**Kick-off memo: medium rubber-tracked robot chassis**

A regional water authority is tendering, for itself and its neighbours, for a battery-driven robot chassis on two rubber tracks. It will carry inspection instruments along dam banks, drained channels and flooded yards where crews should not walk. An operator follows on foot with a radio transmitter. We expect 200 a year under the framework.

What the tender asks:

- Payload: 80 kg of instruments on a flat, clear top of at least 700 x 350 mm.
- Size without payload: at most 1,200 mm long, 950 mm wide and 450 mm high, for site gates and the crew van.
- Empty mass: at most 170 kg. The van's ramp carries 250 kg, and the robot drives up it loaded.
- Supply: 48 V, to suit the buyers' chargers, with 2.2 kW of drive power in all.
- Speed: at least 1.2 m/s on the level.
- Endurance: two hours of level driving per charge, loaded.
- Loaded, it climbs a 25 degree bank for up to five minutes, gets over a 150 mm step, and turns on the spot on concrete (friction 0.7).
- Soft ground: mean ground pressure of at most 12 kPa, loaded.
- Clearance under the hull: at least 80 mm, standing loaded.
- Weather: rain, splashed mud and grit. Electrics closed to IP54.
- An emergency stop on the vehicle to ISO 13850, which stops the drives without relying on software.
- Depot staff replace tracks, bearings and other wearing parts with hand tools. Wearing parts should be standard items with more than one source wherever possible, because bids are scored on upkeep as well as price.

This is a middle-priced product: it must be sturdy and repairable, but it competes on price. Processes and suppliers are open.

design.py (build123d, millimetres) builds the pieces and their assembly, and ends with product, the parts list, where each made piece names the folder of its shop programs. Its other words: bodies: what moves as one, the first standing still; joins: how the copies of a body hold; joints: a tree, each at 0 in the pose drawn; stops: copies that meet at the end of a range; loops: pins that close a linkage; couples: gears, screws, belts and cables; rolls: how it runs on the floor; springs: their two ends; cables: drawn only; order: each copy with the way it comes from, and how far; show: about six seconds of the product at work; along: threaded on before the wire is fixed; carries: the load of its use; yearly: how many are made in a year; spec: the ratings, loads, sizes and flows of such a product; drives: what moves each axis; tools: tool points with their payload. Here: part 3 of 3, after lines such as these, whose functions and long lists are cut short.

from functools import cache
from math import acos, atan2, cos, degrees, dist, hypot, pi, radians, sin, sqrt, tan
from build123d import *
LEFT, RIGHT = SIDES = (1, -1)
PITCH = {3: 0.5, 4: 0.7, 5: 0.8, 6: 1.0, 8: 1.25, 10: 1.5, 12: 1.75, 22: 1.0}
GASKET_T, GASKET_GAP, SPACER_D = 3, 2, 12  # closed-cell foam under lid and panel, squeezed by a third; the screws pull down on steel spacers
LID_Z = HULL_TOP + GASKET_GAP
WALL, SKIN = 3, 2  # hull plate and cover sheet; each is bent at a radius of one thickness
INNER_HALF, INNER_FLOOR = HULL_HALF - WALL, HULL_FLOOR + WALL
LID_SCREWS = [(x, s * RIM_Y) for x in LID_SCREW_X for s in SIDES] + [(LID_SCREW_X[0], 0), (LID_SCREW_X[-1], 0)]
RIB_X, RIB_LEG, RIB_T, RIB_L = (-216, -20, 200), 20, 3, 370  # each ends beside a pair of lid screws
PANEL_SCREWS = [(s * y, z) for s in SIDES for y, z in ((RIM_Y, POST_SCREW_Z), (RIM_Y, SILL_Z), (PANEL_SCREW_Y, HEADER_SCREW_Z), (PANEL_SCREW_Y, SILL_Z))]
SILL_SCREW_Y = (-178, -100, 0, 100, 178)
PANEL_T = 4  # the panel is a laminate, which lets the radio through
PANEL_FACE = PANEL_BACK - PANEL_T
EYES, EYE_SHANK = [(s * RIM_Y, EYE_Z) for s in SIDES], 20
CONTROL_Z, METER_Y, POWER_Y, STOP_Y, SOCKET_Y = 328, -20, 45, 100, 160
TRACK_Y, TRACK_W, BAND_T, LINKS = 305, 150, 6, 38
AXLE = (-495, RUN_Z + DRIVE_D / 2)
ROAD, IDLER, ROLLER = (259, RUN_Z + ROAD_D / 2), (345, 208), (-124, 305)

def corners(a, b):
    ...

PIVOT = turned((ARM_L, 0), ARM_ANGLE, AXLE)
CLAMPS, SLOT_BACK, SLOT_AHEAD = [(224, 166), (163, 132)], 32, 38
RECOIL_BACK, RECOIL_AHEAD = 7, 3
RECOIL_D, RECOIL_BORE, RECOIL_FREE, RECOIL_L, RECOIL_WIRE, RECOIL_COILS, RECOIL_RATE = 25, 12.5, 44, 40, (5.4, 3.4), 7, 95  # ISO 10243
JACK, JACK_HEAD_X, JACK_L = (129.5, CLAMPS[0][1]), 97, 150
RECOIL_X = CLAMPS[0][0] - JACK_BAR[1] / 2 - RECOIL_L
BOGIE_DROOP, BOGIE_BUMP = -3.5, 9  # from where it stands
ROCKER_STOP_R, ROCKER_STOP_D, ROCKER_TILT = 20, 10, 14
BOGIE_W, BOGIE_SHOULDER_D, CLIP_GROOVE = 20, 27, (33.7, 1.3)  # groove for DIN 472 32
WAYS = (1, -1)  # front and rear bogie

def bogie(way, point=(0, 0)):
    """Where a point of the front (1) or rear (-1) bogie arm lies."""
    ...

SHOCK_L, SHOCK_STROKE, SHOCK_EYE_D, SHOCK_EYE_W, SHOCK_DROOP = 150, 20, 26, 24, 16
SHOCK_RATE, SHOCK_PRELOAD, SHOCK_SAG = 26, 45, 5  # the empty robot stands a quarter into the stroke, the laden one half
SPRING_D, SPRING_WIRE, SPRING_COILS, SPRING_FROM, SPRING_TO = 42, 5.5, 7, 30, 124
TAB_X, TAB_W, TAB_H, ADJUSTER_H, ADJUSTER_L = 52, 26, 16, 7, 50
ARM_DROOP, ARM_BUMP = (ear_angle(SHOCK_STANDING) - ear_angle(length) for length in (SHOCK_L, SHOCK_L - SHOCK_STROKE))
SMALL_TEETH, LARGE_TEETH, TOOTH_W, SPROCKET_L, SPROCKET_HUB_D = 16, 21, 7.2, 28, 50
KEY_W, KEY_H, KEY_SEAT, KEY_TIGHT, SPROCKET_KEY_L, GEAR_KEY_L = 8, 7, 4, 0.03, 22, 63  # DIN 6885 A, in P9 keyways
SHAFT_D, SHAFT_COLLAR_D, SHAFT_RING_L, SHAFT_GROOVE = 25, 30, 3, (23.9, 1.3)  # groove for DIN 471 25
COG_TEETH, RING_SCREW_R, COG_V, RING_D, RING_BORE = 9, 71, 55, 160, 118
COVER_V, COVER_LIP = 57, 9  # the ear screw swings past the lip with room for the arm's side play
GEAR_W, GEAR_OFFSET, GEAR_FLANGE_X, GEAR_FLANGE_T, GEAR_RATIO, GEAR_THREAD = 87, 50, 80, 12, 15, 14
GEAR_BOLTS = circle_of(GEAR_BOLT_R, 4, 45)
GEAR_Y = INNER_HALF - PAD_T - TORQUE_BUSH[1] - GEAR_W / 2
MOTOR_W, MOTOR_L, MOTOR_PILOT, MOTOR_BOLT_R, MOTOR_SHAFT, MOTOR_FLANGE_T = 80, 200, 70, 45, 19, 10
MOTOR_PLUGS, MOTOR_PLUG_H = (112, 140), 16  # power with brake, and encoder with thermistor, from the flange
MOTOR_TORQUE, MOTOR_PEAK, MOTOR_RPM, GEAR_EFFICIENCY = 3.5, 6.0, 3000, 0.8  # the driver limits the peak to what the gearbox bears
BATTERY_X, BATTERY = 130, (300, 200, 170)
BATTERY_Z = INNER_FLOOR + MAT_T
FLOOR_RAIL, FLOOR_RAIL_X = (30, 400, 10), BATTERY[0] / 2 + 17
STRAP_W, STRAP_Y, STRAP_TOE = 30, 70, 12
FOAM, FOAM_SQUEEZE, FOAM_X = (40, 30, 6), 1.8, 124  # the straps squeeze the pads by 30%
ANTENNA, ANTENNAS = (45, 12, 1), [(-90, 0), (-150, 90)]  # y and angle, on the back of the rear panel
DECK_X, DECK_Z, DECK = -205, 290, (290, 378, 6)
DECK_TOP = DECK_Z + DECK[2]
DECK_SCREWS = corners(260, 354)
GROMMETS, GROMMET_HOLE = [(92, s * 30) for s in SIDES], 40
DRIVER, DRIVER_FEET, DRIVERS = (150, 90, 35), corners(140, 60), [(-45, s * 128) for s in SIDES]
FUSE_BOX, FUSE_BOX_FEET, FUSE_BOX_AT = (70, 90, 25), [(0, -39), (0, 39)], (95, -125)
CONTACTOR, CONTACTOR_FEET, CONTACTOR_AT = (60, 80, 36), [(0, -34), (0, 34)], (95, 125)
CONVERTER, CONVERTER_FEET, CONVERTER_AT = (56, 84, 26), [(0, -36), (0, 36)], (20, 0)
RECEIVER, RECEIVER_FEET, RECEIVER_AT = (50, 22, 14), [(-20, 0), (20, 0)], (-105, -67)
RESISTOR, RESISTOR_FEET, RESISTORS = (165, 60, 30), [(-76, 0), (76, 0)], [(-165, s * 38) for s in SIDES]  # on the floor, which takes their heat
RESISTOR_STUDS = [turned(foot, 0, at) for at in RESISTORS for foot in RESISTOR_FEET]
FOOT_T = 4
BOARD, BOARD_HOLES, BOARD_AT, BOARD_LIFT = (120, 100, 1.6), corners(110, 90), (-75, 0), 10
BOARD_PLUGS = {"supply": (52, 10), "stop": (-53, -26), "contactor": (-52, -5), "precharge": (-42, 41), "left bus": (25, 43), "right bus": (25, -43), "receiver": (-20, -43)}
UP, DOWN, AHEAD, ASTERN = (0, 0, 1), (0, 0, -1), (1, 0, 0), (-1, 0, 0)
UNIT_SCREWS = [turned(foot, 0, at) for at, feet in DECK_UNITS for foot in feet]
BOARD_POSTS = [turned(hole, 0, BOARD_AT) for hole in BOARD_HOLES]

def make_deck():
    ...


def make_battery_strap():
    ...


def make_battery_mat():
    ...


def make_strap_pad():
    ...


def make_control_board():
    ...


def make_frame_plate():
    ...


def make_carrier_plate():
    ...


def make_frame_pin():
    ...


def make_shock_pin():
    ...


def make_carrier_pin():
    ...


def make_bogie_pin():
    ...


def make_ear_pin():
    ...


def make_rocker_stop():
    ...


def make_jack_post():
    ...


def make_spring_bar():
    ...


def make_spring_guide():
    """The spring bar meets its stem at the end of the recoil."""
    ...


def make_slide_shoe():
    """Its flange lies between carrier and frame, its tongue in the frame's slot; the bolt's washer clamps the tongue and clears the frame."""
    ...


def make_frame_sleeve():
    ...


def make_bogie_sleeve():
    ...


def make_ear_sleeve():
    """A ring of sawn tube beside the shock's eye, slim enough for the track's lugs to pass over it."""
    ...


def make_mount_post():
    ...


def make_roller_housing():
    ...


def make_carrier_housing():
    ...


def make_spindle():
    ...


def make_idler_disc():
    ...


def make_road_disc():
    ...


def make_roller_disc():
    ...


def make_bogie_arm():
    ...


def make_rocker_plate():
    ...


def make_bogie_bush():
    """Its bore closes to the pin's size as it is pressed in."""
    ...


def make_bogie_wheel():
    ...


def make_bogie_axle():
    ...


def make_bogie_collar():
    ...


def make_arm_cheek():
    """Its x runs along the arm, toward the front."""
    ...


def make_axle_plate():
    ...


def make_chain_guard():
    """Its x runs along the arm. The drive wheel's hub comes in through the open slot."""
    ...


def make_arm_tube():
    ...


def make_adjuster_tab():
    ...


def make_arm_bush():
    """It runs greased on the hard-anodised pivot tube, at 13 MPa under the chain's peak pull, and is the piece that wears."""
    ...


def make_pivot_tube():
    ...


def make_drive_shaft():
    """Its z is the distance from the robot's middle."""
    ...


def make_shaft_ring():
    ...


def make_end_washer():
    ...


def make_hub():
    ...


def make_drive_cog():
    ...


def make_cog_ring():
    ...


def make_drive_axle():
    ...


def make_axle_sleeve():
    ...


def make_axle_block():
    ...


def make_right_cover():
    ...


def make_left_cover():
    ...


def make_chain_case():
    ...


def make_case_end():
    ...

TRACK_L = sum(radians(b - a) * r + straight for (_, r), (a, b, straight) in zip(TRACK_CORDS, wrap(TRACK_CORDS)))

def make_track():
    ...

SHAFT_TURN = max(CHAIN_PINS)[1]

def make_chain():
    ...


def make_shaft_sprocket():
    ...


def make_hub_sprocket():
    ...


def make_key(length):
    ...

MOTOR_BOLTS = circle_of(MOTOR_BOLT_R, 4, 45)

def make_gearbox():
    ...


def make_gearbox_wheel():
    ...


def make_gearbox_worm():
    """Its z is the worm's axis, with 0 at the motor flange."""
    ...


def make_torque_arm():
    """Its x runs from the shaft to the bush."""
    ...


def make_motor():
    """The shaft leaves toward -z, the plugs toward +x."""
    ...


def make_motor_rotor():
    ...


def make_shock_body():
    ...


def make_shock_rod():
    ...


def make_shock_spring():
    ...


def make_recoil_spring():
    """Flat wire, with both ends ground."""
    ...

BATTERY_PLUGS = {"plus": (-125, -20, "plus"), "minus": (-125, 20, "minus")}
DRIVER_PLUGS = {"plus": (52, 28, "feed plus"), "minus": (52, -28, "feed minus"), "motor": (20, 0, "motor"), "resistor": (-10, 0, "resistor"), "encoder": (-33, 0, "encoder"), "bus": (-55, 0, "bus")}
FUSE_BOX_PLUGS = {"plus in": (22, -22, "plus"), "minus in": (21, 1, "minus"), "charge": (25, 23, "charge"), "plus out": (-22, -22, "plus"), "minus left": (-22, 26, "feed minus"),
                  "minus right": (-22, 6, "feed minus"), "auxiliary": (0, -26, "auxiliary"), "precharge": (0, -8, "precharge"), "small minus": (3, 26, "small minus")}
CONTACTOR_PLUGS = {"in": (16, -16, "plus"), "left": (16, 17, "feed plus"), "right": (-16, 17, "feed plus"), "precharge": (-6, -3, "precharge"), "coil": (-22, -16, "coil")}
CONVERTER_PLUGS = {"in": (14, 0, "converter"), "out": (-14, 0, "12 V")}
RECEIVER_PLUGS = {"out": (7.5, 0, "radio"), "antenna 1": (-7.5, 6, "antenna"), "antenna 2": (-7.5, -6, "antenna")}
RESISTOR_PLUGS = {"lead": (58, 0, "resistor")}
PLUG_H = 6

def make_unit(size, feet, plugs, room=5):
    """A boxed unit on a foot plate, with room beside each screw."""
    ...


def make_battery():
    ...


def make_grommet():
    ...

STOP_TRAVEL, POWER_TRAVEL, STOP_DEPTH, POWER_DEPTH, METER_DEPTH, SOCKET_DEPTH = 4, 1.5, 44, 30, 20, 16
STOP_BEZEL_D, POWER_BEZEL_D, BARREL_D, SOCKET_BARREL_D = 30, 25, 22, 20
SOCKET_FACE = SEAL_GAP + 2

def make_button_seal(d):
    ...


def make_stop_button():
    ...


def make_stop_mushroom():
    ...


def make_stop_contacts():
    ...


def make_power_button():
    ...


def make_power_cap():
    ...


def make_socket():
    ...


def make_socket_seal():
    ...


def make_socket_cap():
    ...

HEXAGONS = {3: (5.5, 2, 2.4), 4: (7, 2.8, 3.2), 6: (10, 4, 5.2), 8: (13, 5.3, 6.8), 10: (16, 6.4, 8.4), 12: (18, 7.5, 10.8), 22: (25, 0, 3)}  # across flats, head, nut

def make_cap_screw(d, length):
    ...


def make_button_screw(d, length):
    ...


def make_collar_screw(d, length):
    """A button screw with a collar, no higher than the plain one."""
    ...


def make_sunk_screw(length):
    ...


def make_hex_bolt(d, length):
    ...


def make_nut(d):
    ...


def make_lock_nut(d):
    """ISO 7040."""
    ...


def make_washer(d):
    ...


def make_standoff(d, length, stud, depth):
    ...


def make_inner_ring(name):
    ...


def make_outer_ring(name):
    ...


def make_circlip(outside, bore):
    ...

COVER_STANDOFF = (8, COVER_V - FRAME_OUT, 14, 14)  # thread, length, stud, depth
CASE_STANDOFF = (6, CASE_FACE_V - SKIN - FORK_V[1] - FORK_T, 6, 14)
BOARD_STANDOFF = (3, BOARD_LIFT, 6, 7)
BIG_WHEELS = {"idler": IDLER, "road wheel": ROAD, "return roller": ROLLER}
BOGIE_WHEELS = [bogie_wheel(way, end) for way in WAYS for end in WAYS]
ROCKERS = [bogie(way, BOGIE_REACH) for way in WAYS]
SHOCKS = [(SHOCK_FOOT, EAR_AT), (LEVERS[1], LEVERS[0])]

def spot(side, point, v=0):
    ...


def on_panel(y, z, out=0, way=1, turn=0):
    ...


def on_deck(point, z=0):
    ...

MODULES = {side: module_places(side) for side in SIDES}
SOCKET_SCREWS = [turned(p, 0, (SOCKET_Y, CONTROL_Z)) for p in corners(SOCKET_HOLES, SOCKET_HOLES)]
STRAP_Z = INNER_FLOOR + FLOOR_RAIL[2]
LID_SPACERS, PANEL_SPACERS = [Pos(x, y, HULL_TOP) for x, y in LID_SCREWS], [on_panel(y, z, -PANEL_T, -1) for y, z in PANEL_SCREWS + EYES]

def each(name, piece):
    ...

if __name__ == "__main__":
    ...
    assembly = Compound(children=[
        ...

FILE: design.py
        on_panel(POWER_Y, CONTROL_Z) * make_button_seal(POWER_BEZEL_D),  # Power seal-1
        on_panel(STOP_Y, CONTROL_Z) * make_button_seal(STOP_BEZEL_D),  # Stop seal-1
        on_panel(SOCKET_Y, CONTROL_Z) * make_socket_seal(),  # Socket seal-1
        on_panel(POWER_Y, CONTROL_Z) * make_power_button(),  # Power button-1
        on_panel(POWER_Y, CONTROL_Z) * make_power_cap(),  # Power button cap-1
        on_panel(POWER_Y, CONTROL_Z, -PANEL_T, -1) * make_nut(22),  # Power button nut-1
        on_panel(STOP_Y, CONTROL_Z) * make_stop_button(),  # Stop button-1
        on_panel(STOP_Y, CONTROL_Z) * make_stop_mushroom(),  # Stop mushroom-1
        on_panel(STOP_Y, CONTROL_Z) * make_stop_contacts(),  # Stop contacts-1
        on_panel(SOCKET_Y, CONTROL_Z) * make_socket(),  # Charging socket-1
        on_panel(SOCKET_Y, CONTROL_Z, turn=25) * make_socket_cap(),  # Socket cap-1
        *[on_panel(y, z, SOCKET_FACE) * make_button_screw(3, 10) for y, z in SOCKET_SCREWS],  # Socket screw
        *[on_panel(y, z, -PANEL_T, -1) * make_nut(3) for y, z in SOCKET_SCREWS],  # Socket nut
        Pos(BATTERY_X, 0, INNER_FLOOR) * make_battery_mat(),  # Battery mat-1
        Pos(BATTERY_X, 0, BATTERY_Z) * make_battery(),  # Battery-1
        *[Pos(BATTERY_X, s * STRAP_Y, STRAP_Z) * make_battery_strap() for s in SIDES],  # Battery strap
        *[Pos(BATTERY_X + way * FOAM_X, s * STRAP_Y, BATTERY_Z + BATTERY[2]) * make_strap_pad() for s in SIDES for way in WAYS],  # Strap pad
        *[Pos(BATTERY_X + x, y, STRAP_Z + SKIN) * make_cap_screw(6, 10) for x, y in corners(2 * FLOOR_RAIL_X, 2 * STRAP_Y)],  # Strap screw
        on_deck((0, 0), -DECK[2]) * make_deck(),  # Deck-1
        *[on_deck(p) * make_cap_screw(6, 12) for p in DECK_SCREWS],  # Deck screw
        *[on_deck(p, -DECK[2]) * make_grommet() for p in GROMMETS],  # Grommet
        *[on_deck(p) * make_unit(DRIVER, DRIVER_FEET, DRIVER_PLUGS) for p in DRIVERS],  # Servo driver
        on_deck(FUSE_BOX_AT) * make_unit(FUSE_BOX, FUSE_BOX_FEET, FUSE_BOX_PLUGS),  # Fuse box-1

        on_deck(CONTACTOR_AT) * make_unit(CONTACTOR, CONTACTOR_FEET, CONTACTOR_PLUGS),  # Contactor-1
        on_deck(CONVERTER_AT) * make_unit(CONVERTER, CONVERTER_FEET, CONVERTER_PLUGS),  # Converter-1
        on_deck(RECEIVER_AT) * make_unit(RECEIVER, RECEIVER_FEET, RECEIVER_PLUGS),  # Receiver-1
        *[on_deck(p, FOOT_T) * make_cap_screw(4, 10) for p in UNIT_SCREWS],  # Unit screw
        *[on_deck(p) * make_standoff(*BOARD_STANDOFF) for p in BOARD_POSTS],  # Board standoff
        on_deck(BOARD_AT, BOARD_LIFT) * make_control_board(),  # Control board-1
        *[on_deck(p, BOARD_LIFT + BOARD[2]) * make_cap_screw(3, 6) for p in BOARD_POSTS],  # Board screw
        *each("Gearbox", make_gearbox()),  # Gearbox
        *each("Gearbox wheel", make_gearbox_wheel()),  # Gearbox wheel
        *each("Gearbox worm", make_gearbox_worm()),  # Gearbox worm
        *each("Torque arm", make_torque_arm()),  # Torque arm
        *each("Torque bolt", make_cap_screw(10, 25)),  # Torque bolt
        *each("Gearbox screw", make_cap_screw(8, 16)),  # Gearbox screw
        *each("Motor", make_motor()),  # Motor
        *each("Motor rotor", make_motor_rotor()),  # Motor rotor
        *each("Motor screw", make_cap_screw(6, 20)),  # Motor screw
        *each("Pivot tube", make_pivot_tube()),  # Pivot tube
        *each("Pivot screw", make_cap_screw(8, 20)),  # Pivot screw
        *each("Drive shaft", make_drive_shaft()),  # Drive shaft
        *each("Shaft bearing inner", make_inner_ring("6005")),  # Shaft bearing inner
        *each("Shaft bearing outer", make_outer_ring("6005")),  # Shaft bearing outer
        *each("Shaft circlip", make_circlip(30, SHAFT_GROOVE[0])),  # Shaft circlip
        *each("Gear key", make_key(GEAR_KEY_L)),  # Gear key
        *each("Sprocket key", make_key(SPROCKET_KEY_L)),  # Sprocket key
        *each("Shaft ring", make_shaft_ring()),  # Shaft ring
        *each("Shaft sprocket", make_shaft_sprocket()),  # Shaft sprocket
        *each("End washer", make_end_washer()),  # End washer
        *each("End nut", make_lock_nut(12)),  # End nut
        *each("Mount post", make_mount_post()),  # Mount post
        *each("Mount bolt", make_cap_screw(8, 90)),  # Mount bolt
        *each("Frame plate", make_frame_plate()),  # Frame plate
        *each("Frame pin", make_frame_pin()),  # Frame pin
        *each("Shock pin", make_shock_pin()),  # Shock pin
        *each("Inner frame screw", make_button_screw(8, 16)),  # Inner frame screw
        *each("Outer frame screw", make_button_screw(8, 16)),  # Outer frame screw
        *each("Jack post", make_jack_post()),  # Jack post
        *each("Jack screw", make_hex_bolt(8, JACK_L)),  # Jack screw
        *each("Jack nut", make_nut(8)),  # Jack nut
        *each("Seat nut", make_nut(8)),  # Seat nut
        *each("Spring guide", make_spring_guide()),  # Spring guide
        *each("Recoil spring", make_recoil_spring()),  # Recoil spring
        *each("Spring bar", make_spring_bar()),  # Spring bar
        *each("Stop nut", make_lock_nut(8)),  # Stop nut
        *each("Slide shoe", make_slide_shoe()),  # Slide shoe
        *each("Carrier plate", make_carrier_plate()),  # Carrier plate
        *each("Carrier pin", make_carrier_pin()),  # Carrier pin
        *each("Clamp washer", make_washer(8)),  # Clamp washer
        *each("Clamp bolt", make_hex_bolt(8, 30)),  # Clamp bolt
        *each("Carrier housing", make_carrier_housing()),  # Carrier housing
        *each("Roller housing", make_roller_housing()),  # Roller housing
        *each("Spindle", make_spindle()),  # Spindle
        *each("Spindle bearing inner", make_inner_ring("6002")),  # Spindle bearing inner
        *each("Spindle bearing outer", make_outer_ring("6002")),  # Spindle bearing outer
        *each("Idler disc", make_idler_disc()),  # Idler disc
        *each("Road disc", make_road_disc()),  # Road disc
        *each("Roller disc", make_roller_disc()),  # Roller disc
        *each("Spindle washer", make_washer(10)),  # Spindle washer
        *each("Spindle nut", make_lock_nut(10)),  # Spindle nut
        *each("Bogie arm", make_bogie_arm()),  # Bogie arm
        *each("Bogie bush", make_bogie_bush()),  # Bogie bush
        *each("Bogie pin", make_bogie_pin()),  # Bogie pin
        *each("Rocker stop", make_rocker_stop()),  # Rocker stop
        *each("Rocker washer", make_washer(8)),  # Rocker washer
        *each("Rocker bolt", make_hex_bolt(8, 16)),  # Rocker bolt
        *each("Lever screw", make_button_screw(8, 16)),  # Lever screw
        *each("Stop screw", make_button_screw(6, 16)),  # Stop screw
        *each("Rocker plate", make_rocker_plate()),  # Rocker plate
        *each("Bogie wheel", make_bogie_wheel()),  # Bogie wheel
        *each("Bogie bearing inner", make_inner_ring("3201")),  # Bogie bearing inner
        *each("Bogie bearing outer", make_outer_ring("3201")),  # Bogie bearing outer
        *each("Bogie circlip", make_circlip(CLIP_GROOVE[0], 27)),  # Bogie circlip
        *each("Bogie axle", make_bogie_axle()),  # Bogie axle
        *each("Bogie collar", make_bogie_collar()),  # Bogie collar
        *each("Bogie axle screw", make_button_screw(6, 16)),  # Bogie axle screw
        *each("Shock body", make_shock_body()),  # Shock body
        *each("Shock rod", make_shock_rod()),  # Shock rod
        *each("Shock spring", make_shock_spring()),  # Shock spring
        *each("Frame sleeve", make_frame_sleeve()),  # Frame sleeve
        *each("Bogie sleeve", make_bogie_sleeve()),  # Bogie sleeve
        *each("Ear sleeve", make_ear_sleeve()),  # Ear sleeve
        *each("Ear pin", make_ear_pin()),  # Ear pin
        *each("Ear screw", make_collar_screw(8, 16)),  # Ear screw
        *each("Arm cheek", make_arm_cheek()),  # Arm cheek
        *each("Arm bush", make_arm_bush()),  # Arm bush
        *each("Arm tube", make_arm_tube()),  # Arm tube
        *each("Chain guard", make_chain_guard()),  # Chain guard
        *each("Axle plate", make_axle_plate()),  # Axle plate
        *each("Adjuster tab", make_adjuster_tab()),  # Adjuster tab
        *each("Adjuster screw", make_hex_bolt(6, ADJUSTER_L)),  # Adjuster screw
        *each("Adjuster nut", make_nut(6)),  # Adjuster nut
        *each("Drive axle", make_drive_axle()),  # Drive axle
        *each("Axle sleeve", make_axle_sleeve()),  # Axle sleeve
        *each("Axle block", make_axle_block()),  # Axle block
        *each("Axle nut", make_lock_nut(12)),  # Axle nut
        *each("Hub", make_hub()),  # Hub
        *each("Hub bearing inner", make_inner_ring("6003")),  # Hub bearing inner
        *each("Hub bearing outer", make_outer_ring("6003")),  # Hub bearing outer
        *each("Hub sprocket", make_hub_sprocket()),  # Hub sprocket
        *each("Sprocket screw", make_cap_screw(5, 16)),  # Sprocket screw
        *each("Drive cog", make_drive_cog()),  # Drive cog
        *each("Cog screw", make_cap_screw(6, 20)),  # Cog screw
        *each("Cog ring", make_cog_ring()),  # Cog ring
        *each("Inner cog ring", make_cog_ring()),  # Inner cog ring
        *each("Ring screw", make_sunk_screw(16)),  # Ring screw
        *each("Chain", make_chain()),  # Chain
        *each("Track", make_track()),  # Track
        *each("Cover standoff", make_standoff(*COVER_STANDOFF)),  # Cover standoff
        *each("Standoff nut", make_nut(8)),  # Standoff nut
        Plane.XZ.offset(-TRACK_Y - COVER_V - SKIN).location * make_left_cover(),  # Left cover-1
        Plane.XZ.offset(TRACK_Y + COVER_V + SKIN).location * make_right_cover(),  # Right cover-1
        *each("Cover screw", make_button_screw(8, 12)),  # Cover screw
        *each("Case standoff", make_standoff(*CASE_STANDOFF)),  # Case standoff
        *each("Chain case", make_chain_case()),  # Chain case
        *each("Case end", make_case_end()),  # Case end
        *each("Case screw", make_button_screw(6, 12)),  # Case screw
    ])

# Materials and finishes
S235, S355, C45, ALLOY, TURNING = "mild steel S235", "structural steel S355", "steel C45", "aluminium 6061-T6", "free-cutting steel 11SMnPb30"
BLACK, ZINC, BRIGHT = "#303030 paint", "zinc steel", "aluminium"
HULL_PIECES = ["Belly", "Hull side", "Drive pad", "Mount pad", "Mount rib", "Rim rail", "Front rail", "Rear post", "Header", "Sill", "Ledge", "Floor rail", "Battery stop"]
MADE = [
    (S235, BLACK, HULL_PIECES + ["Lid rib", "Left cover", "Right cover", "Chain case", "Case end"]),
    (S355, BLACK, ["Lid"]),
    ("phenolic laminate", BLACK, ["Rear panel"]),
    (S235, ZINC, ["Battery strap", "Jack post", "Spring bar", "Arm tube", "Chain guard", "Adjuster tab", "Ear sleeve"]),
    (S355, ZINC, ["Frame plate", "Carrier plate", "Bogie arm", "Rocker plate", "Arm cheek", "Axle plate", "Cog ring"]),
    (TURNING, ZINC, ["Frame pin", "Carrier pin", "Bogie pin", "Rocker stop", "Bogie axle", "Bogie collar", "Axle sleeve", "Axle block", "Shaft ring", "End washer", "Spring guide"]),
    ("alloy steel 42CrMo4", ZINC, ["Shock pin", "Ear pin"]),
    (C45, ZINC, ["Spindle", "Drive axle", "Drive shaft"]),
    (ALLOY, BRIGHT, ["Deck", "Mount post", "Carrier housing", "Roller housing", "Idler disc", "Road disc", "Roller disc", "Bogie wheel"]),
    (ALLOY, "black anodised aluminium", ["Hub", "Drive cog", "Pivot tube"]),
    ("acetal (POM)", "black plastic", ["Frame sleeve", "Bogie sleeve"]),
    ("phosphor bronze", "bronze", ["Bogie bush", "Arm bush", "Slide shoe"]),
    ("rubber NR", "black rubber", ["Battery mat"]),
    ("foam", "black rubber", ["Strap pad", "Lid gasket", "Panel gasket"]),
    ("FR4", "green", ["Control board"]),
]
STANDARD = {
    "ISO4762 M3x6": ["Board screw"], "ISO4762 M4x10": ["Unit screw"], "ISO4762 M5x16": ["Sprocket screw"],
    "ISO4762 M6x10": ["Strap screw"], "ISO4762 M6x12": ["Lid screw", "Deck screw"], "ISO4762 M6x16": ["Sill screw", "Panel screw"], "ISO4762 M6x20": ["Motor screw", "Cog screw"],
    "ISO4762 M8x16": ["Gearbox screw"], "ISO4762 M8x20": ["Pivot screw"], "ISO4762 M8x90": ["Mount bolt"], "ISO4762 M10x25": ["Torque bolt"],
    "ISO7380 M3x10": ["Socket screw"], "ISO7380 M6x12": ["Case screw"], "ISO7380 M6x16": ["Stop screw", "Bogie axle screw"], "ISO7380 M8x12": ["Cover screw"],
    "ISO7380 M8x16": ["Inner frame screw", "Outer frame screw", "Lever screw"], "ISO10642 M5x16": ["Ring screw"],
    f"ISO4017 M6x{ADJUSTER_L}": ["Adjuster screw"], "ISO4017 M8x16": ["Rocker bolt"], "ISO4017 M8x30": ["Clamp bolt"], f"ISO4017 M8x{JACK_L}": ["Jack screw"],
    "ISO4032 M3": ["Socket nut"], "ISO4032 M4": ["Resistor nut"], "ISO4032 M6": ["Adjuster nut"], "ISO4032 M8": ["Jack nut", "Seat nut", "Standoff nut"],
    "ISO7040 M8": ["Stop nut"], "ISO7040 M10": ["Spindle nut"], "ISO7040 M12": ["Axle nut", "End nut"],
    "ISO7089 M6": ["Panel washer"], "ISO7089 M8": ["Clamp washer", "Rocker washer"], "STUD M4x12": ["Resistor stud"],
}
SEALED_BEARINGS = {"Spindle": "deep-groove ball bearing 6002-2RS C3", "Hub": "deep-groove ball bearing 6003-2RS C3", "Shaft": "deep-groove ball bearing 6005-2RS C3",
                   "Bogie": "double-row angular contact ball bearing 3201-2RS C3"}
MOTOR = "brushless servo motor 48 V 1100 W 3000 rpm, 80 mm frame, with 2500-line encoder, thermistor and spring brake"
GEARBOX = "worm gearbox NMRV 050, 15:1, hollow shaft 25"
SHOCK = f"coil-over shock absorber {SHOCK_L} x {SHOCK_STROKE}, spring {SHOCK_RATE} N/mm, preload {SHOCK_PRELOAD} N"
STOP = "emergency stop button 22 mm, 40 mm mushroom, latching, IP65, 2 NC 10 A"
POWER = "latching push switch 22 mm, IP65, 60 V 5 A"
SOCKET = "flange socket WS20, IP67, 2 poles 25 A, with gasket and cap"


def thread(male, d, start, end):
    return {"male": male, "d": d, "pitch": PITCH[d], "from": list(start), "to": list(end)}


def bought(name, finish, material, grams=None, **more):
    return {"bought": name, "finish": finish, "material": material, **({"grams": grams} if grams else {}), **more}


def standoff(d, length, stud, depth):
    threads = [thread(True, d, (0, 0, 0), (0, 0, -stud)), thread(False, d, (0, 0, length), (0, 0, length - depth))]
    return bought(f"hexagon standoff M{d} x {length:g} + {stud}, male and female", ZINC, "steel", threads=threads)


PIECES = {
    **{name: {"folder": name.lower().replace(" ", "_"), "material": material, "finish": finish} for material, finish, names in MADE for name in names},
    **{name: {"bought": standard, "finish": ZINC} for standard, names in STANDARD.items() for name in names},
    **{f"{place} bearing {part}": bought(name, "steel", "steel") for place, name in SEALED_BEARINGS.items() for part in ("inner", "outer")},
    "Inner cog ring": {"folder": "cog_ring", "material": S355, "finish": "blackened steel"},  # zinc with a black passivation
    "Track": bought("nylon-corded rubber track belt 150 x 60 x 38", "black rubber", "rubber", 5600),
    "Chain": bought("roller chain ISO 606 08B-1, 50 links", "blackened steel", "steel", 440),
    "Shaft sprocket": bought(f"sprocket 08B-1, {SMALL_TEETH} teeth, bore 25 with keyway", "blackened steel", "steel"),
    "Hub sprocket": bought(f"plate sprocket 08B-1, {LARGE_TEETH} teeth, bored 44 and drilled for six M5 to order", "blackened steel", "steel"),
    "Gasket spacer": bought(f"steel spacer ring {SPACER_D} x 8.5 x {GASKET_GAP}", ZINC, "steel"),
    "Spindle washer": bought("heavy washer DIN 7349 M10", ZINC, "steel"),
    "Ear screw": bought("button-head screw with collar ISO 7380-2 M8 x 16", ZINC, "steel", threads=[thread(True, 8, (0, 0, 0), (0, 0, -16))]),
    "Gear key": bought("parallel key DIN 6885 A 8x7x63", "steel", "steel"),
    "Sprocket key": bought("parallel key DIN 6885 A 8x7x22", "steel", "steel"),
    "Shaft circlip": bought("circlip DIN 471 25x1.2", "blackened steel", "spring steel", flexible=True),
    "Bogie circlip": bought("circlip DIN 472 32x1.2", ZINC, "spring steel", flexible=True),
    "Gearbox": bought(GEARBOX, "#8d99a6 paint", "aluminium", 2100,
                      threads=[thread(False, 6, (GEAR_FLANGE_X, GEAR_OFFSET + y, z), (GEAR_FLANGE_X - GEAR_FLANGE_T, GEAR_OFFSET + y, z)) for y, z in MOTOR_BOLTS]
                      + [thread(False, 8, (x, y, s * GEAR_W / 2), (x, y, s * (GEAR_W / 2 - GEAR_THREAD))) for x, y in GEAR_BOLTS for s in SIDES]),
    "Gearbox wheel": bought(GEARBOX, "bronze", "bronze", 1000),
    "Gearbox worm": bought(GEARBOX, "steel", "steel", 400),
    "Torque arm": bought("torque arm for NMRV 050, 100 centres, with rubber bush for M10", ZINC, "steel"),
    "Motor": bought(MOTOR, "black paint", "aluminium", 3200),
    "Motor rotor": bought(MOTOR, "steel", "steel", 1200),
    "Shock body": bought(SHOCK, BRIGHT, "steel", 190),
    "Shock rod": bought(SHOCK, "chrome", "steel", 110),
    "Shock spring": bought(SHOCK, "black paint", "spring steel", 150),
    "Recoil spring": bought(f"die spring ISO 10243 {RECOIL_D} x {RECOIL_FREE}, medium load, {RECOIL_RATE} N/mm, free length {RECOIL_FREE}", "#2a4f8f paint", "spring steel"),
    "Cover standoff": standoff(*COVER_STANDOFF),
    "Case standoff": standoff(*CASE_STANDOFF),
    "Board standoff": standoff(*BOARD_STANDOFF),
    "Eye bolt": bought(f"eye bolt M8 x {EYE_SHANK}, long shank", ZINC, "steel", threads=[thread(True, 8, (0, 0, 0), (0, 0, -EYE_SHANK))]),
    "Battery": bought("LiFePO4 battery pack 48 V 30 Ah, 60 A, 120 A for 10 s, 30 A charge, with common-port protection board, thermistor and two handles", "#2a4f8f plastic", "ABS", 14500),
    "Servo driver": bought("servo driver 48 V 35 A, 60 A peak, CAN, with encoder and thermistor inputs, safe torque off, brake output and brake chopper", "black paint", "aluminium", 550),
    "Brake resistor": bought("aluminium-housed brake resistor 6.8 ohm 200 W", BRIGHT, "aluminium", 450),
    "Fuse box": bought("fuse box 58 V with slow 70 A, 15 A and two 5 A fuses and minus bar", "black plastic", "PA6", 220),
    "Contactor": bought("DC contactor 48 V 100 A with mirror contact, coil 12 V 6 W", "grey plastic", "PA6", 300),
    "Converter": bought("DC-DC converter 48 V to 12 V 5 A", BRIGHT, "aluminium", 190),
    "Receiver": bought("radio control receiver 2.4 GHz, two antennas, 5 V, S.BUS", "black plastic", "ABS", 18),
    "Grommet": bought("rubber grommet for a 40 mm hole", "black rubber", "rubber"),
    "Antenna": bought("self-adhesive flat antenna 2.4 GHz with coaxial lead", "black plastic", "PET", 3),
    "Battery meter": bought("panel battery meter 8 to 100 V, snap-in, with IP65 front and gasket", "white plastic", "ABS", 22),
    "Power button": bought(POWER, BRIGHT, "aluminium", 20, threads=[thread(True, 22, (0, 0, 0), (0, 0, -18))]),
    "Power button cap": bought(POWER, BRIGHT, "aluminium", 3),
    "Power button nut": bought("panel nut M22x1", "chrome", "brass", threads=[thread(False, 22, (0, 0, 0), (0, 0, HEXAGONS[22][2]))]),
    "Stop button": bought(STOP, "grey plastic", "PA6", 15, threads=[thread(True, 22, (0, 0, 0), (0, 0, -16))]),
    "Stop mushroom": bought(STOP, "#f00808 plastic", "PA6", 20),
    "Stop contacts": bought("contact block for a 22 mm stop button, 2 NC 10 A, with ring nut", "black plastic", "PA6", 30, threads=[thread(False, 22, (0, 0, -PANEL_T), (0, 0, -PANEL_T - 17))]),
    "Charging socket": bought(SOCKET, "chrome", "zinc", 35),
    "Socket cap": bought(SOCKET, "chrome", "zinc", 12),
    **{f"{name} seal": bought(f"flat EPDM seal, supplied with the {unit}", "black rubber", "rubber", flexible=True)
       for name, unit in (("Meter", "panel meter"), ("Power", "push switch"), ("Stop", "stop button"), ("Socket", "flange socket"))},
}


def own(side, name, *which):
    """The names of one side's copies of a piece: all of them, or those at these positions in its list."""
    count = len(MODULES[side][name])
    return [f"{name}-{k + 1 + count * (side == RIGHT)}" for k in which or range(count)]


def every(name, count):
    return [f"{name}-{k + 1}" for k in range(count)]


def put(copies, way, travel):
    return {"put": copies, "from": list(way), "travel": travel}


def way_in(copies, *moves):
    return {"put": copies, "path": [list(move) for move in moves]}


def first(copies):
    return {"put": copies}


NAMES, ACROSS = {LEFT: "left", RIGHT: "right"}, [0, 1, 0]
BOGIE_NAMES = ["front", "rear"]
DISCS = ["Idler disc", "Road disc", "Roller disc"]
TRAVEL = COG_TEETH * TRACK_L / LINKS * SMALL_TEETH / LARGE_TEETH / 360  # mm of track for each degree of the drive shaft


def module(side):
    """One side's bodies, joins, joints and order of assembly."""
    out, inward, pre = (0, side, 0), (0, -side, 0), NAMES[side] + " "

    def of(*names):
        return [copy for name in names for copy in own(side, name)]

    def one(name, k=0):
        return own(side, name, k)[0]

    def pair(name, k=0):
        return own(side, name, 2 * k, 2 * k + 1)

    def both_ends(name, k=0, travel=30):
        return [put([copy], way, travel) for copy, way in zip(pair(name, k), (inward, out))]

    def bearing(name, k):
        return [one(name + " bearing inner", k), one(name + " bearing outer", k)]

    def hinge(name, on, point, axis=ACROSS, v=0, **more):
        return {"name": pre + name, "type": "hinge", "on": on if on == "chassis" else pre + on, "moves": pre + name, "at": spot(side, point, v), "axis": axis, **more}

    bodies = {
        "drive": of("Drive shaft", "Shaft bearing inner", "Shaft circlip", "Gear key", "Sprocket key", "Shaft ring", "Shaft sprocket", "End washer", "End nut", "Gearbox wheel"),
        "rotor": of("Motor rotor", "Gearbox worm"),
        "swing arm": of("Arm cheek", "Arm bush", "Arm tube", "Chain guard", "Axle plate", "Adjuster tab", "Adjuster screw", "Adjuster nut", "Drive axle", "Axle sleeve", "Axle block", "Axle nut",
                        "Hub bearing inner", "Ear pin", "Ear sleeve", "Ear screw", "Case standoff", "Chain case", "Case end", "Case screw", "Chain"),
        "drive wheel": of("Hub", "Hub bearing outer", "Hub sprocket", "Sprocket screw", "Drive cog", "Cog screw", "Cog ring", "Inner cog ring", "Ring screw"),
        "carrier": of("Carrier plate", "Carrier pin", "Spring bar", "Slide shoe", "Clamp washer", "Clamp bolt", "Carrier housing") + own(side, "Spindle bearing outer", 0, 1, 2, 3),
    }
    worm = (PIVOT[0], PIVOT[1] + GEAR_OFFSET)
    joints = [hinge("drive", "chassis", PIVOT), hinge("rotor", "chassis", worm, [1, 0, 0], GEAR_Y - TRACK_Y),
              hinge("swing arm", "chassis", PIVOT, range=[ARM_DROOP, ARM_BUMP], holds_by="load"), hinge("drive wheel", "swing arm", AXLE),
              {"name": pre + "carrier", "type": "slide", "on": "chassis", "moves": pre + "carrier", "at": spot(side, CLAMPS[0]), "axis": list(AHEAD),
               "range": [-RECOIL_BACK, RECOIL_AHEAD], "holds_by": "load"}]
    couples = [{"follows": pre + "rotor", "drive": pre + "drive", "ratio": GEAR_RATIO, "between": [one("Gearbox worm"), one("Gearbox wheel")], "unit": True},
               {"follows": pre + "drive wheel", "drive": pre + "drive", "between": [one("Hub sprocket"), one("Shaft sprocket")], "belt": one("Chain")}]
    stops = [{"joint": pre + "swing arm", "at": at, "between": [one("Shock rod"), one("Shock body")]} for at in (ARM_DROOP, ARM_BUMP)]
    stops += [{"joint": pre + "carrier", "at": at, "between": [one("Spring bar"), one(name)]} for at, name in ((-RECOIL_BACK, "Spring guide"), (RECOIL_AHEAD, "Stop nut"))]
    welds = [("Hull side", name) for name in ("Drive pad", "Mount pad", "Mount rib", "Rim rail", "Rear post", "Ledge")] + [("Mount rib", "Mount pad"), ("Mount rib", "Rim rail"), ("Rear post", "Rim rail")]
    # Screws in tapped holes and plain nuts are set with medium thread locker, which the joins leave out
    joins = [[one(a), one(b), "weld"] for a, b in welds] + [["Belly-1", copy, "weld"] for copy in of("Hull side", "Mount rib", "Rear post")]
    joins += [["Header-1", one("Rear post"), "weld"], ["Front rail-1", one("Rim rail"), "weld"]]
    joins += [[one("Arm tube"), copy, "weld"] for copy in of("Arm cheek", "Chain guard", "Axle plate")] + [[one("Chain case"), copy, "weld"] for copy in of("Case end")]
    joins += [[a, b, "weld"] for a, b in zip(of("Axle plate"), of("Adjuster tab"))] + [[a, b, "press"] for a, b in zip(of("Arm bush"), of("Arm cheek"))]
    joins += [[copy, one(seat), "press"] for name, seat in (("Shaft bearing outer", "Pivot tube"), ("Hub bearing outer", "Hub")) for copy in of(name)]
    joins += [[copy, one("Drive shaft"), "snap"] for copy in of("Shaft circlip")] + [[copy, one("Drive shaft"), "press"] for copy in of("Gear key", "Sprocket key")]
    joins += [[copy, plate, "press"] for name, seat in (("Carrier housing", "Carrier plate"), ("Roller housing", "Frame plate")) for copy in of(name) for plate in of(seat)]
    groups, housings = [], of("Carrier housing", "Roller housing")

    def group(name, *steps):
        groups.append({"group": pre + name, "steps": list(steps)})
        return ["@" + pre + name]

    spindles = []
    for k, (name, centre) in enumerate(BIG_WHEELS.items()):
        bodies[name] = [one("Spindle", k), *pair("Spindle bearing inner", k), *of(DISCS[k]), *pair("Spindle washer", k), *pair("Spindle nut", k)]
        joints.append(hinge(name, "chassis" if centre == ROLLER else "carrier", centre))
        couples.append({"follows": pre + name, "drive": pre + "drive wheel", "between": [one(DISCS[k], 1), one("Drive cog")], "belt": one("Track")})
        joins += [[copy, housings[k], "press"] for copy in pair("Spindle bearing outer", k)]
        spindles.append(group(name + " unit", first([housings[k]]), put([one("Spindle", k)], out, 120),
                              put(bearing("Spindle", 2 * k), inward, 55), put(bearing("Spindle", 2 * k + 1), out, 55)))

    rockers = []
    for b, (name, way) in enumerate(zip(BOGIE_NAMES, WAYS)):
        arm, rocker, wheels = name + " bogie arm", name + " rocker", []
        other = {pre + BOGIE_NAMES[1 - b] + " bogie arm": 0}
        bodies[arm] = [*pair("Bogie arm", b), *pair("Bogie bush", b), *own(side, "Bogie pin", b, b + 2), one("Rocker stop", b),
                       *[copy for piece in ("Rocker washer", "Rocker bolt", "Lever screw", "Stop screw", "Bogie sleeve") for copy in pair(piece, b)]]
        bodies[rocker] = pair("Rocker plate", b) + pair("Bogie bush", b + 2)
        joints += [hinge(arm, "chassis", bogie(way), [0, -way, 0], range=[BOGIE_DROOP, BOGIE_BUMP], after=other, holds_by="load"),
                   hinge(rocker, arm, ROCKERS[b], range=[-ROCKER_TILT, ROCKER_TILT], after={pre + arm: BOGIE_BUMP, **other}, holds_by="load")]
        stops += [{"joint": pre + arm, "at": at, "between": [one("Bogie arm", 2 * b), of("Frame pin")[b - 2]]} for at in (BOGIE_DROOP, BOGIE_BUMP)]
        stops += [{"joint": pre + rocker, "at": at, "between": [one("Rocker plate", 2 * b), one("Rocker stop", b)]} for at in (-ROCKER_TILT, ROCKER_TILT)]
        joins += [[bush, plate, "press"] for bush, plate in zip(pair("Bogie bush", b) + pair("Bogie bush", b + 2), pair("Bogie arm", b) + pair("Rocker plate", b))]
        for k in (2 * b, 2 * b + 1):
            wheel = f"bogie wheel {k + 1}"
            bodies[rocker] += [one("Bogie axle", k), one("Bogie collar", k), one("Bogie bearing inner", k), *pair("Bogie axle screw", k)]
            bodies[wheel] = [one("Bogie wheel", k), one("Bogie bearing outer", k), one("Bogie circlip", k)]
            joints.append(hinge(wheel, rocker, BOGIE_WHEELS[k]))
            couples.append({"follows": pre + wheel, "drive": pre + "drive wheel", "between": [one("Bogie wheel", k), one("Drive cog")], "belt": one("Track")})
            joins += [[one("Bogie bearing outer", k), one("Bogie wheel", k), "press"], [one("Bogie circlip", k), one("Bogie wheel", k), "snap"]]
            wheels += group(wheel + " unit", first([one("Bogie wheel", k)]), put(bearing("Bogie", k), out, 25), put([one("Bogie circlip", k)], out, 15),
                            put([one("Bogie axle", k)], inward, 40), put([one("Bogie collar", k)], out, 20))
        rockers += group(rocker + " unit", first([one("Rocker plate", 2 * b)]), *[put([w], out, 20) for w in wheels], put(own(side, "Bogie axle screw", 4 * b, 4 * b + 2), inward, 25),
                         put([one("Rocker plate", 2 * b + 1)], out, 20), put(own(side, "Bogie axle screw", 4 * b + 1, 4 * b + 3), out, 25), *both_ends("Bogie bush", b + 2, 15))

    loops = []
    springs = [{"copy": one("Recoil spring"), "from": ["chassis", spot(side, (RECOIL_X, JACK[1]))], "to": [pre + "carrier", spot(side, (RECOIL_X + RECOIL_L, JACK[1]))]}]
    for k, (name, base, tip) in enumerate((("arm shock", "chassis", "swing arm"), ("bogie shock", "rear bogie arm", "front bogie arm"))):
        a, b = (Vector(spot(side, p)) for p in SHOCKS[k])
        along = (b - a).normalized()
        bodies[name], bodies[name + " rod"] = [one("Shock body", k), one("Shock spring", k)], [one("Shock rod", k)]
        joints += [hinge(name, base, SHOCKS[k][0]), {"name": pre + name + " rod", "type": "slide", "on": pre + name, "moves": pre + name + " rod", "at": list(b), "axis": list(-along),
                                                      "range": [-SHOCK_SAG, SHOCK_STROKE - SHOCK_SAG]}]
        loops.append({"between": [pre + name + " rod", pre + tip], "at": list(b), "axis": ACROSS})
        springs.append({"copy": one("Shock spring", k), "from": [pre + name, list(a + along * SPRING_FROM)], "to": [pre + name + " rod", list(a + along * (SPRING_TO - SHOCK_SAG))]})

    def shock(k):
        return [one(name, k) for name in ("Shock body", "Shock rod", "Shock spring")]

    def evens(name, start=0):
        return of(name)[start::2]

    def discs(k):
        """The inboard (0) or outboard discs of the three big wheels."""
        way = (inward, out)[k]
        return [put([one(disc, k) for disc in DISCS], way, 50), put(evens("Spindle washer", k), way, 30), put(evens("Spindle nut", k), way, 30)]

    bogies = group("bogies", first(evens("Bogie arm")), put(of("Bogie pin", "Rocker stop"), out, 20), put(evens("Rocker washer"), inward, 10),
                   put(evens("Rocker bolt") + evens("Lever screw") + evens("Stop screw"), inward, 25),
                   *[put([r], out, 65) for r in rockers], put(evens("Bogie sleeve"), out, 60), put(shock(1), out, 60), put(evens("Bogie sleeve", 1), out, 30),
                   put(evens("Bogie arm", 1), out, 20), put(evens("Rocker washer", 1), out, 10), put(evens("Rocker bolt", 1) + evens("Lever screw", 1) + evens("Stop screw", 1), out, 25),
                   *both_ends("Bogie bush", 0, 15), *both_ends("Bogie bush", 1, 15))
    jack = group("jack", first(of("Jack screw")), *[put(of(name), AHEAD, JACK_L) for name in ("Jack nut", "Jack post", "Seat nut", "Spring guide", "Recoil spring", "Spring bar", "Stop nut")])
    carrier = group("carrier", first([one("Carrier plate")]), put(spindles[0], out, 120), put(spindles[1], out, 120), put(of("Carrier pin"), out, 20), put(jack, out, 20),
                    put([one("Carrier plate", 1)], out, 60))
    # The fork is welded in a jig: a mandrel lines up the two bored seats, and blocks set the gaps between the cheeks and between the axle plates
    fork = group("fork", first(of("Arm tube")), *both_ends("Arm cheek", travel=80), put(of("Chain guard"), out, 45), *both_ends("Axle plate"), *both_ends("Adjuster tab"),
                 put([one("Arm bush")], out, 15), put([one("Arm bush", 1)], inward, 15))
    frame = group("frame", first([one("Frame plate")]), put(spindles[2], out, 120), put(of("Frame pin", "Shock pin"), out, 20), put(evens("Slide shoe"), out, 15), put(carrier, out, 120),
                  put(evens("Clamp washer"), inward, 10), put(of("Inner frame screw") + evens("Clamp bolt"), inward, 35), put(bogies, out, 85),
                  put([one("Frame sleeve")], out, 80), put(shock(0), out, 80), put([one("Frame sleeve", 1)], out, 40), put(evens("Slide shoe", 1), out, 15),
                  put([one("Frame plate", 1)], out, 60), put(evens("Clamp washer", 1), out, 10), put(of("Outer frame screw") + evens("Clamp bolt", 1), out, 35),
                  way_in(of("Standoff nut"), (60, 0, -60), (0, 0, -100)), put(of("Cover standoff"), out, 25), *discs(0),
                  put(fork, ASTERN, 220), put(of("Ear sleeve"), UP, 40), put(of("Ear pin"), out, 95), *both_ends("Ear screw"))
    shaft = group("pivot", first(of("Pivot tube")), put(of("Drive shaft"), out, 280), put(bearing("Shaft", 0), inward, 140), put(bearing("Shaft", 1), out, 70),
                  put([one("Shaft circlip")], inward, 125), put([one("Shaft circlip", 1)], inward, 105))
    wheel = group("cog", first(of("Hub")), put(of("Drive cog"), out, 140), put(of("Cog screw"), inward, 50), put(of("Inner cog ring"), inward, 30), put(of("Cog ring"), out, 30),
                  put(evens("Ring screw"), inward, 25), put(evens("Ring screw", 1), out, 25), put(of("Hub sprocket"), out, 15), put(of("Sprocket screw"), out, 25),
                  put(of("Drive axle"), out, 180), put(bearing("Hub", 0), inward, 55), put(bearing("Hub", 1), out, 55), *both_ends("Axle sleeve", travel=45))
    motor = group("gear motor", first(of("Gearbox", "Gearbox wheel", "Gearbox worm")), put(of("Motor", "Motor rotor"), AHEAD, 45), put(of("Motor screw"), AHEAD, 30),
                  put(of("Torque arm"), out, 15), put(of("Gearbox screw"), out, 25))
    case = group("case", first(of("Chain case")), put(of("Case end"), inward, 60))
    keyway = (20 * cos(radians(SHAFT_TURN)), 0, 20 * sin(radians(SHAFT_TURN)))

    def from_inside(inboard):
        return (0, -inboard * side, 0), (0, 0, 300)

    fitting = [put(shaft, out, 135), put(of("Pivot screw"), out, 30), way_in(of("Gear key"), keyway, *from_inside(40)), way_in(motor, *from_inside(115)),
               way_in([one("Shaft circlip", 2)], *from_inside(20)), way_in(of("Torque bolt"), *from_inside(40)),
               put(of("Mount post"), out, 15), put(frame, out, 170), way_in(of("Mount bolt"), *from_inside(190)),
               put(of("Shaft ring"), out, 60), way_in(of("Sprocket key"), [k / 4 for k in keyway], (0, 60 * side, 0)), put(of("Shaft sprocket"), out, 55),
               put(of("End washer"), out, 25), put(of("End nut"), out, 25),
               put(wheel, ASTERN, 180), *both_ends("Axle block"), *both_ends("Axle nut"), put(of("Adjuster nut"), ASTERN, 10), put(of("Adjuster screw"), AHEAD, 55),
               {"put": of("Chain"), "in_place": "wound"},  # closed with its connecting link
               {"put": of("Track"), "in_place": "wound"},  # endless: round the cog first, then pushed onto the inboard discs, with the carrier jacked back and the outboard discs still off
               *discs(1),
               put([pre.title() + "cover-1"], out, 60), put(of("Cover screw"), out, 20), put(of("Case standoff"), out, 15), put(case, out, 60), put(of("Case screw"), out, 20)]
    # Both tracks pull 1280 N rated and 2200 N at peak, at 1.4 m/s. Laden, the level asks 190 N, a 15 degree slope 780 N, a turn on the spot (friction 0.7) 1190 N
    # and a 30 degree slope 1320 N. The closed hull sheds the heat of level driving for good, and that of rated pull for a quarter of an hour; then the thermistors make the drivers derate.
    drive = {"joint": pre + "drive", "by": of("Motor", "Motor rotor"), "rated": round(MOTOR_TORQUE * GEAR_RATIO * GEAR_EFFICIENCY, 1),
             "peak": MOTOR_PEAK * GEAR_RATIO * GEAR_EFFICIENCY, "speed": MOTOR_RPM * 6 / GEAR_RATIO, "brake": True}
    return dict(bodies={pre + name: copies for name, copies in bodies.items()}, joins=joins, joints=joints, couples=couples, stops=stops, loops=loops, springs=springs,
                groups=groups, fitting=fitting, drives=[drive])


BUILT = {side: module(side) for side in SIDES}


def gathered(key):
    return BUILT[LEFT][key] + BUILT[RIGHT][key]


def button(name, y, travel, **more):
    return {"name": name, "type": "slide", "on": "chassis", "moves": name, "at": [PANEL_FACE, y, CONTROL_Z], "axis": list(AHEAD), "range": [0, travel], **more}


STUDS, SPACERS = every("Resistor stud", len(RESISTOR_STUDS)), every("Gasket spacer", len(LID_SPACERS + PANEL_SPACERS))
FLOOR_PIECES = every("Floor rail", 2) + every("Battery stop", 4)
HULL_ORDER = [
    first(["Belly-1"]), put(STUDS, DOWN, 15), put(FLOOR_PIECES, UP, 300),
    *[{"group": NAMES[s] + " wall", "steps": [first(own(s, "Hull side")), put([c for name in ("Drive pad", "Mount pad", "Rim rail", "Ledge") for c in own(s, name)], (0, -s, 0), 40),
                                              put(own(s, "Rear post") + own(s, "Mount rib"), (0, -s, 0), 40)]} for s in SIDES],
    *[put([f"@{NAMES[s]} wall"], (0, s, 0), 60) for s in SIDES],
    put(["Front rail-1", "Header-1"], UP, 40), put(["Sill-1"], ASTERN, 30), put(every("Sill screw", len(SILL_SCREW_Y)), DOWN, 25),
]

ELECTRIC_ORDER = [
    put(every("Brake resistor", 2), UP, 300), put(every("Resistor nut", len(STUDS)), UP, 40), put(["Battery mat-1"], UP, 300), put(["Battery-1"], UP, 300),
    put(every("Strap pad", 4), UP, 120), put(every("Battery strap", 2), UP, 300), put(every("Strap screw", 4), UP, 20),
    {"group": "deck", "steps": [first(["Deck-1"]), put(every("Grommet", 2), UP, 15), put(every("Servo driver", 2) + ["Fuse box-1", "Contactor-1", "Converter-1", "Receiver-1"], UP, 20),
                                put(every("Unit screw", len(UNIT_SCREWS)), UP, 55), put(every("Board standoff", 4), UP, 15), put(["Control board-1"], UP, 15), put(every("Board screw", 4), UP, 15)]},
    put(["@deck"], UP, 130), put(every("Deck screw", 4), UP, 20),
    {"group": "panel", "steps": [first(["Rear panel-1"]), put(["Meter seal-1", "Power seal-1", "Stop seal-1", "Socket seal-1"], ASTERN, 10),
                                 put(["Battery meter-1"], ASTERN, 30), put(["Power button-1", "Power button cap-1"], ASTERN, 40), put(["Power button nut-1"], AHEAD, 40),
                                 put(["Stop button-1", "Stop mushroom-1"], ASTERN, 30), put(["Stop contacts-1"], AHEAD, 30), put(["Charging socket-1", "Socket cap-1"], ASTERN, 30),
                                 put(every("Socket screw", 4), ASTERN, 20), put(every("Socket nut", 4), AHEAD, 20), put(every("Antenna", len(ANTENNAS)), AHEAD, 20)]},
    put(["Panel gasket-1"], ASTERN, 20), put(SPACERS[len(LID_SPACERS):], ASTERN, 10),
    put(["@panel"], ASTERN, 60), put(every("Panel washer", len(PANEL_SCREWS)), ASTERN, 10), put(every("Panel screw", len(PANEL_SCREWS)) + every("Eye bolt", 2), ASTERN, 25),
    put(["Lid gasket-1"], UP, 20), put(SPACERS[:len(LID_SPACERS)], UP, 10),
    {"group": "lid", "steps": [first(["Lid-1"]), put(every("Lid rib", len(RIB_X)), DOWN, 30)]},
    put(["@lid"], UP, 40), put(every("Lid screw", len(LID_SCREWS)), UP, 20),
]


def cable(d, colour, *turns):
    """A lead along straight runs between these points, bent at each corner to a little over three diameters."""
    points = [Vector(p) for p in turns]
    ways = [(b - a).normalized() for a, b in zip(points, points[1:])]
    through = [(points[0], ways[0])]
    for corner, before, after in zip(points[1:], ways, ways[1:]):
        reach = 3.2 * d * tan(radians(before.get_angle(after)) / 2)
        through += [(corner - before * reach, before), (corner + after * reach, after)]
    through.append((points[-1], ways[-1]))
    return {"d": d, "finish": colour + " rubber", "through": [["chassis", list(p), list(way)] for p, way in through]}


def terminals(at, height, plugs):
    return {name: (at[0] + x, at[1] + y, height) for name, (x, y, *_) in plugs.items()}


def deck_terminals(at, size, plugs):
    return terminals((DECK_X + at[0], at[1]), DECK_TOP + size[2] + PLUG_H, plugs)


def over(point, z):
    return point[0], point[1], z


def arch(d, colour, a, b, z):
    return cable(d, colour, a, over(a, z), over(b, z), b)


def from_panel(d, colour, y, depth, b, z):
    start, corner = (PANEL_FACE + depth, y, CONTROL_Z), (PANEL_FACE + depth + 5 * d, y, CONTROL_Z)
    return cable(d, colour, start, corner, over(corner, z), over(b, z), b)


def motor_lead(d, side, k, across, b, z):
    start = (PIVOT[0] + GEAR_FLANGE_X + MOTOR_PLUGS[k], side * (GEAR_Y - MOTOR_W / 2 - MOTOR_PLUG_H), PIVOT[1] + GEAR_OFFSET)
    corner = (DECK_X + GROMMETS[0][0] + across[0], side * (GROMMETS[0][1] + across[1]), start[2])
    return cable(d, "black", start, corner, over(corner, z), over(b, z), b)


PACK = terminals((BATTERY_X, 0), BATTERY_Z + BATTERY[2] + PLUG_H, BATTERY_PLUGS)
FUSES, RELAY = deck_terminals(FUSE_BOX_AT, FUSE_BOX, FUSE_BOX_PLUGS), deck_terminals(CONTACTOR_AT, CONTACTOR, CONTACTOR_PLUGS)
SUPPLY, RADIO = deck_terminals(CONVERTER_AT, CONVERTER, CONVERTER_PLUGS), deck_terminals(RECEIVER_AT, RECEIVER, RECEIVER_PLUGS)
SERVOS = {side: deck_terminals(at, DRIVER, DRIVER_PLUGS) for side, at in zip(SIDES, DRIVERS)}
SINKS = {side: terminals(at, INNER_FLOOR + RESISTOR[2] + PLUG_H, RESISTOR_PLUGS) for side, at in zip(SIDES, RESISTORS)}
CONTROL = terminals((DECK_X + BOARD_AT[0], BOARD_AT[1]), DECK_TOP + BOARD_LIFT + BOARD[2], BOARD_PLUGS)
LOW, MIDDLE, HIGH, TOP = 356, 364, 372, 380  # the levels at which leads cross

# Rails
#   48 V, 54 A rated, 96 A for seconds: battery, slow 70 A fuse, contactor, both servo drivers; back over the minus bar. 10 and 6 mm2.
#   48 V, 2.5 A for a moment: 5 A fuse, relay and 22 ohm on the control board, to the drivers' side of the contactor. The contactor closes once their links are at 90%. 0.75 mm2.
#   48 V, 5 A: 5 A fuse, power button, converter and battery meter. 0.75 mm2.
#   12 V, 5 A: converter to the control board, which makes 5 V for the receiver and 3.3 V for itself.
#   Charging, 54.8 V, 10 A: panel socket, 15 A fuse, the battery's terminals. 1.5 mm2.
# Each motor (28 A rated, 48 A peak) hangs on a 13 mm servo lead from its driver, 4 x 4 mm2 with two cores for the brake; encoder and thermistor on a 5 mm lead.
# Braking charges the battery through its protection board. If that is full or cut off, each driver's chopper switches its 6.8 ohm resistor on at 57 V:
# 480 W for a stop, 200 W for good, where a laden 15 degree descent returns 180 W a side.
# The control board commands both drivers over CAN. One contact of the stop button feeds the coils of contactor and precharge relay, the other the
# drivers' safe-torque-off inputs (a core of each bus lead): either stops the drives, and the spring brakes close. The press also clears a latch on the
# board, so releasing the button starts nothing: the operator arms again at the transmitter, and only if the mirror contact shows the contactor open.
# The receiver's two antennas lie crossed on the laminate rear panel, high up and facing the operator. Grey and yellow leads have several cores.
CABLES = [
    arch(8, "red", PACK["plus"], FUSES["plus in"], LOW + 5),
    arch(8, "black", PACK["minus"], FUSES["minus in"], LOW + 5),
    arch(8, "red", FUSES["plus out"], RELAY["in"], TOP),
    arch(6, "red", RELAY["left"], SERVOS[LEFT]["plus"], MIDDLE),
    arch(6, "red", RELAY["right"], SERVOS[RIGHT]["plus"], HIGH),
    arch(6, "black", FUSES["minus left"], SERVOS[LEFT]["minus"], MIDDLE),
    arch(6, "black", FUSES["minus right"], SERVOS[RIGHT]["minus"], MIDDLE),
    *[motor_lead(13, side, 0, (-8, 0), SERVOS[side]["motor"], TOP) for side in SIDES],
    *[motor_lead(5, side, 1, (9, -6), SERVOS[side]["encoder"], MIDDLE) for side in SIDES],
    *[arch(5, "grey", SINKS[side]["lead"], SERVOS[side]["resistor"], LOW) for side in SIDES],
    arch(4, "grey", CONTROL["left bus"], SERVOS[LEFT]["bus"], LOW),
    arch(4, "grey", CONTROL["right bus"], SERVOS[RIGHT]["bus"], LOW),
    arch(3, "red", FUSES["precharge"], CONTROL["precharge"], LOW - 8),
    arch(3, "red", CONTROL["precharge"], RELAY["precharge"], LOW),
    from_panel(3, "red", POWER_Y - 4, POWER_DEPTH, FUSES["auxiliary"], LOW),
    from_panel(3, "red", POWER_Y + 4, POWER_DEPTH, SUPPLY["in"], LOW - 8),
    arch(3, "black", FUSES["small minus"], SUPPLY["in"], LOW - 8),
    from_panel(3, "red", METER_Y + 4, METER_DEPTH, SUPPLY["in"], LOW - 8),
    from_panel(3, "black", METER_Y - 4, METER_DEPTH, FUSES["small minus"], LOW - 8),
    arch(4, "grey", SUPPLY["out"], CONTROL["supply"], LOW - 8),
    *[from_panel(4, "yellow", STOP_Y + y, STOP_DEPTH, CONTROL["stop"], z) for y, z in ((-7, LOW), (7, MIDDLE))],
    arch(4, "yellow", RELAY["coil"], CONTROL["contactor"], HIGH),
    arch(3, "grey", RADIO["out"], CONTROL["receiver"], LOW - 20),
    *[from_panel(2, "black", y, PANEL_T + ANTENNA[2], RADIO[f"antenna {k}"], LOW - 12) for k, (y, _) in enumerate(ANTENNAS, 1)],
    from_panel(6, "grey", SOCKET_Y, SOCKET_DEPTH, FUSES["charge"], HIGH),
]

product = {
    "name": "Medium rubber-tracked robot chassis",
    "yearly": 200,
    "pieces": PIECES,
    "bodies": {"chassis": ["Belly-1"], **BUILT[LEFT]["bodies"], **BUILT[RIGHT]["bodies"], "stop button": ["Stop mushroom-1"], "power button": ["Power button cap-1"]},
    "joins": gathered("joins") + [["Belly-1", copy, "weld"] for copy in ["Front rail-1", *FLOOR_PIECES]]  # MAG fillet and stitch welds
    + [["Lid-1", copy, "weld"] for copy in every("Lid rib", len(RIB_X))] + [["Battery meter-1", "Rear panel-1", "snap"], ["Battery mat-1", "Belly-1", "glue"]]
    + [[copy, "Deck-1", "snap"] for copy in every("Grommet", 2)] + [[copy, "Belly-1", "press"] for copy in STUDS]
    + [[copy, "Header-1", "glue"] for copy in ("Lid gasket-1", "Panel gasket-1")] + [[copy, "Rear panel-1", "glue"] for copy in every("Antenna", len(ANTENNAS))]  # self-adhesive
    + [[copy, "Battery-1", "glue"] for copy in every("Strap pad", 4)],
    "joints": gathered("joints") + [button("stop button", STOP_Y, STOP_TRAVEL, holds_by=["Stop mushroom-1", "Stop button-1"]),
                                    button("power button", POWER_Y, POWER_TRAVEL, holds_by=["Power button cap-1", "Power button-1"])],
    "couples": gathered("couples"),
    "stops": gathered("stops"),
    "loops": gathered("loops"),
    "springs": gathered("springs"),
    "drives": gathered("drives"),
    "tools": [{"on": "Lid-1", "at": [0, 0, LID_Z + SKIN], "payload_kg": 80}],
    "carries": [{"on": ["Lid-1"], "newtons": 785}],
    "order": gathered("groups") + HULL_ORDER + gathered("fitting") + ELECTRIC_ORDER,
    "cables": CABLES,
    "rolls": {"along": list(AHEAD), "wheels": []},
    "show": [{"move": {"left drive": 720, "right drive": 720, "roll": round(720 * TRAVEL)}, "seconds": 2.5, "steady": True},
             {"move": {"left drive": 360, "right drive": 1080}, "seconds": 1.5},
             {"move": {f"{NAMES[s]} {arm} bogie arm": BOGIE_BUMP for s in SIDES for arm in BOGIE_NAMES}, "seconds": 0.6},
             {"move": {f"{NAMES[s]} {arm} bogie arm": 0 for s in SIDES for arm in BOGIE_NAMES}, "seconds": 0.6},
             {"move": {"left drive": 0, "right drive": 720, "roll": round(360 * TRAVEL)}, "seconds": 1.3}],
    "spec": {"grams": 155000,
             "size": [1036, 857, 417], "volts": 48, "watts": 2200,
             "loads": [{"joint": drive["joint"], "newton_metres": drive["peak"]} for drive in gathered("drives")]},
}
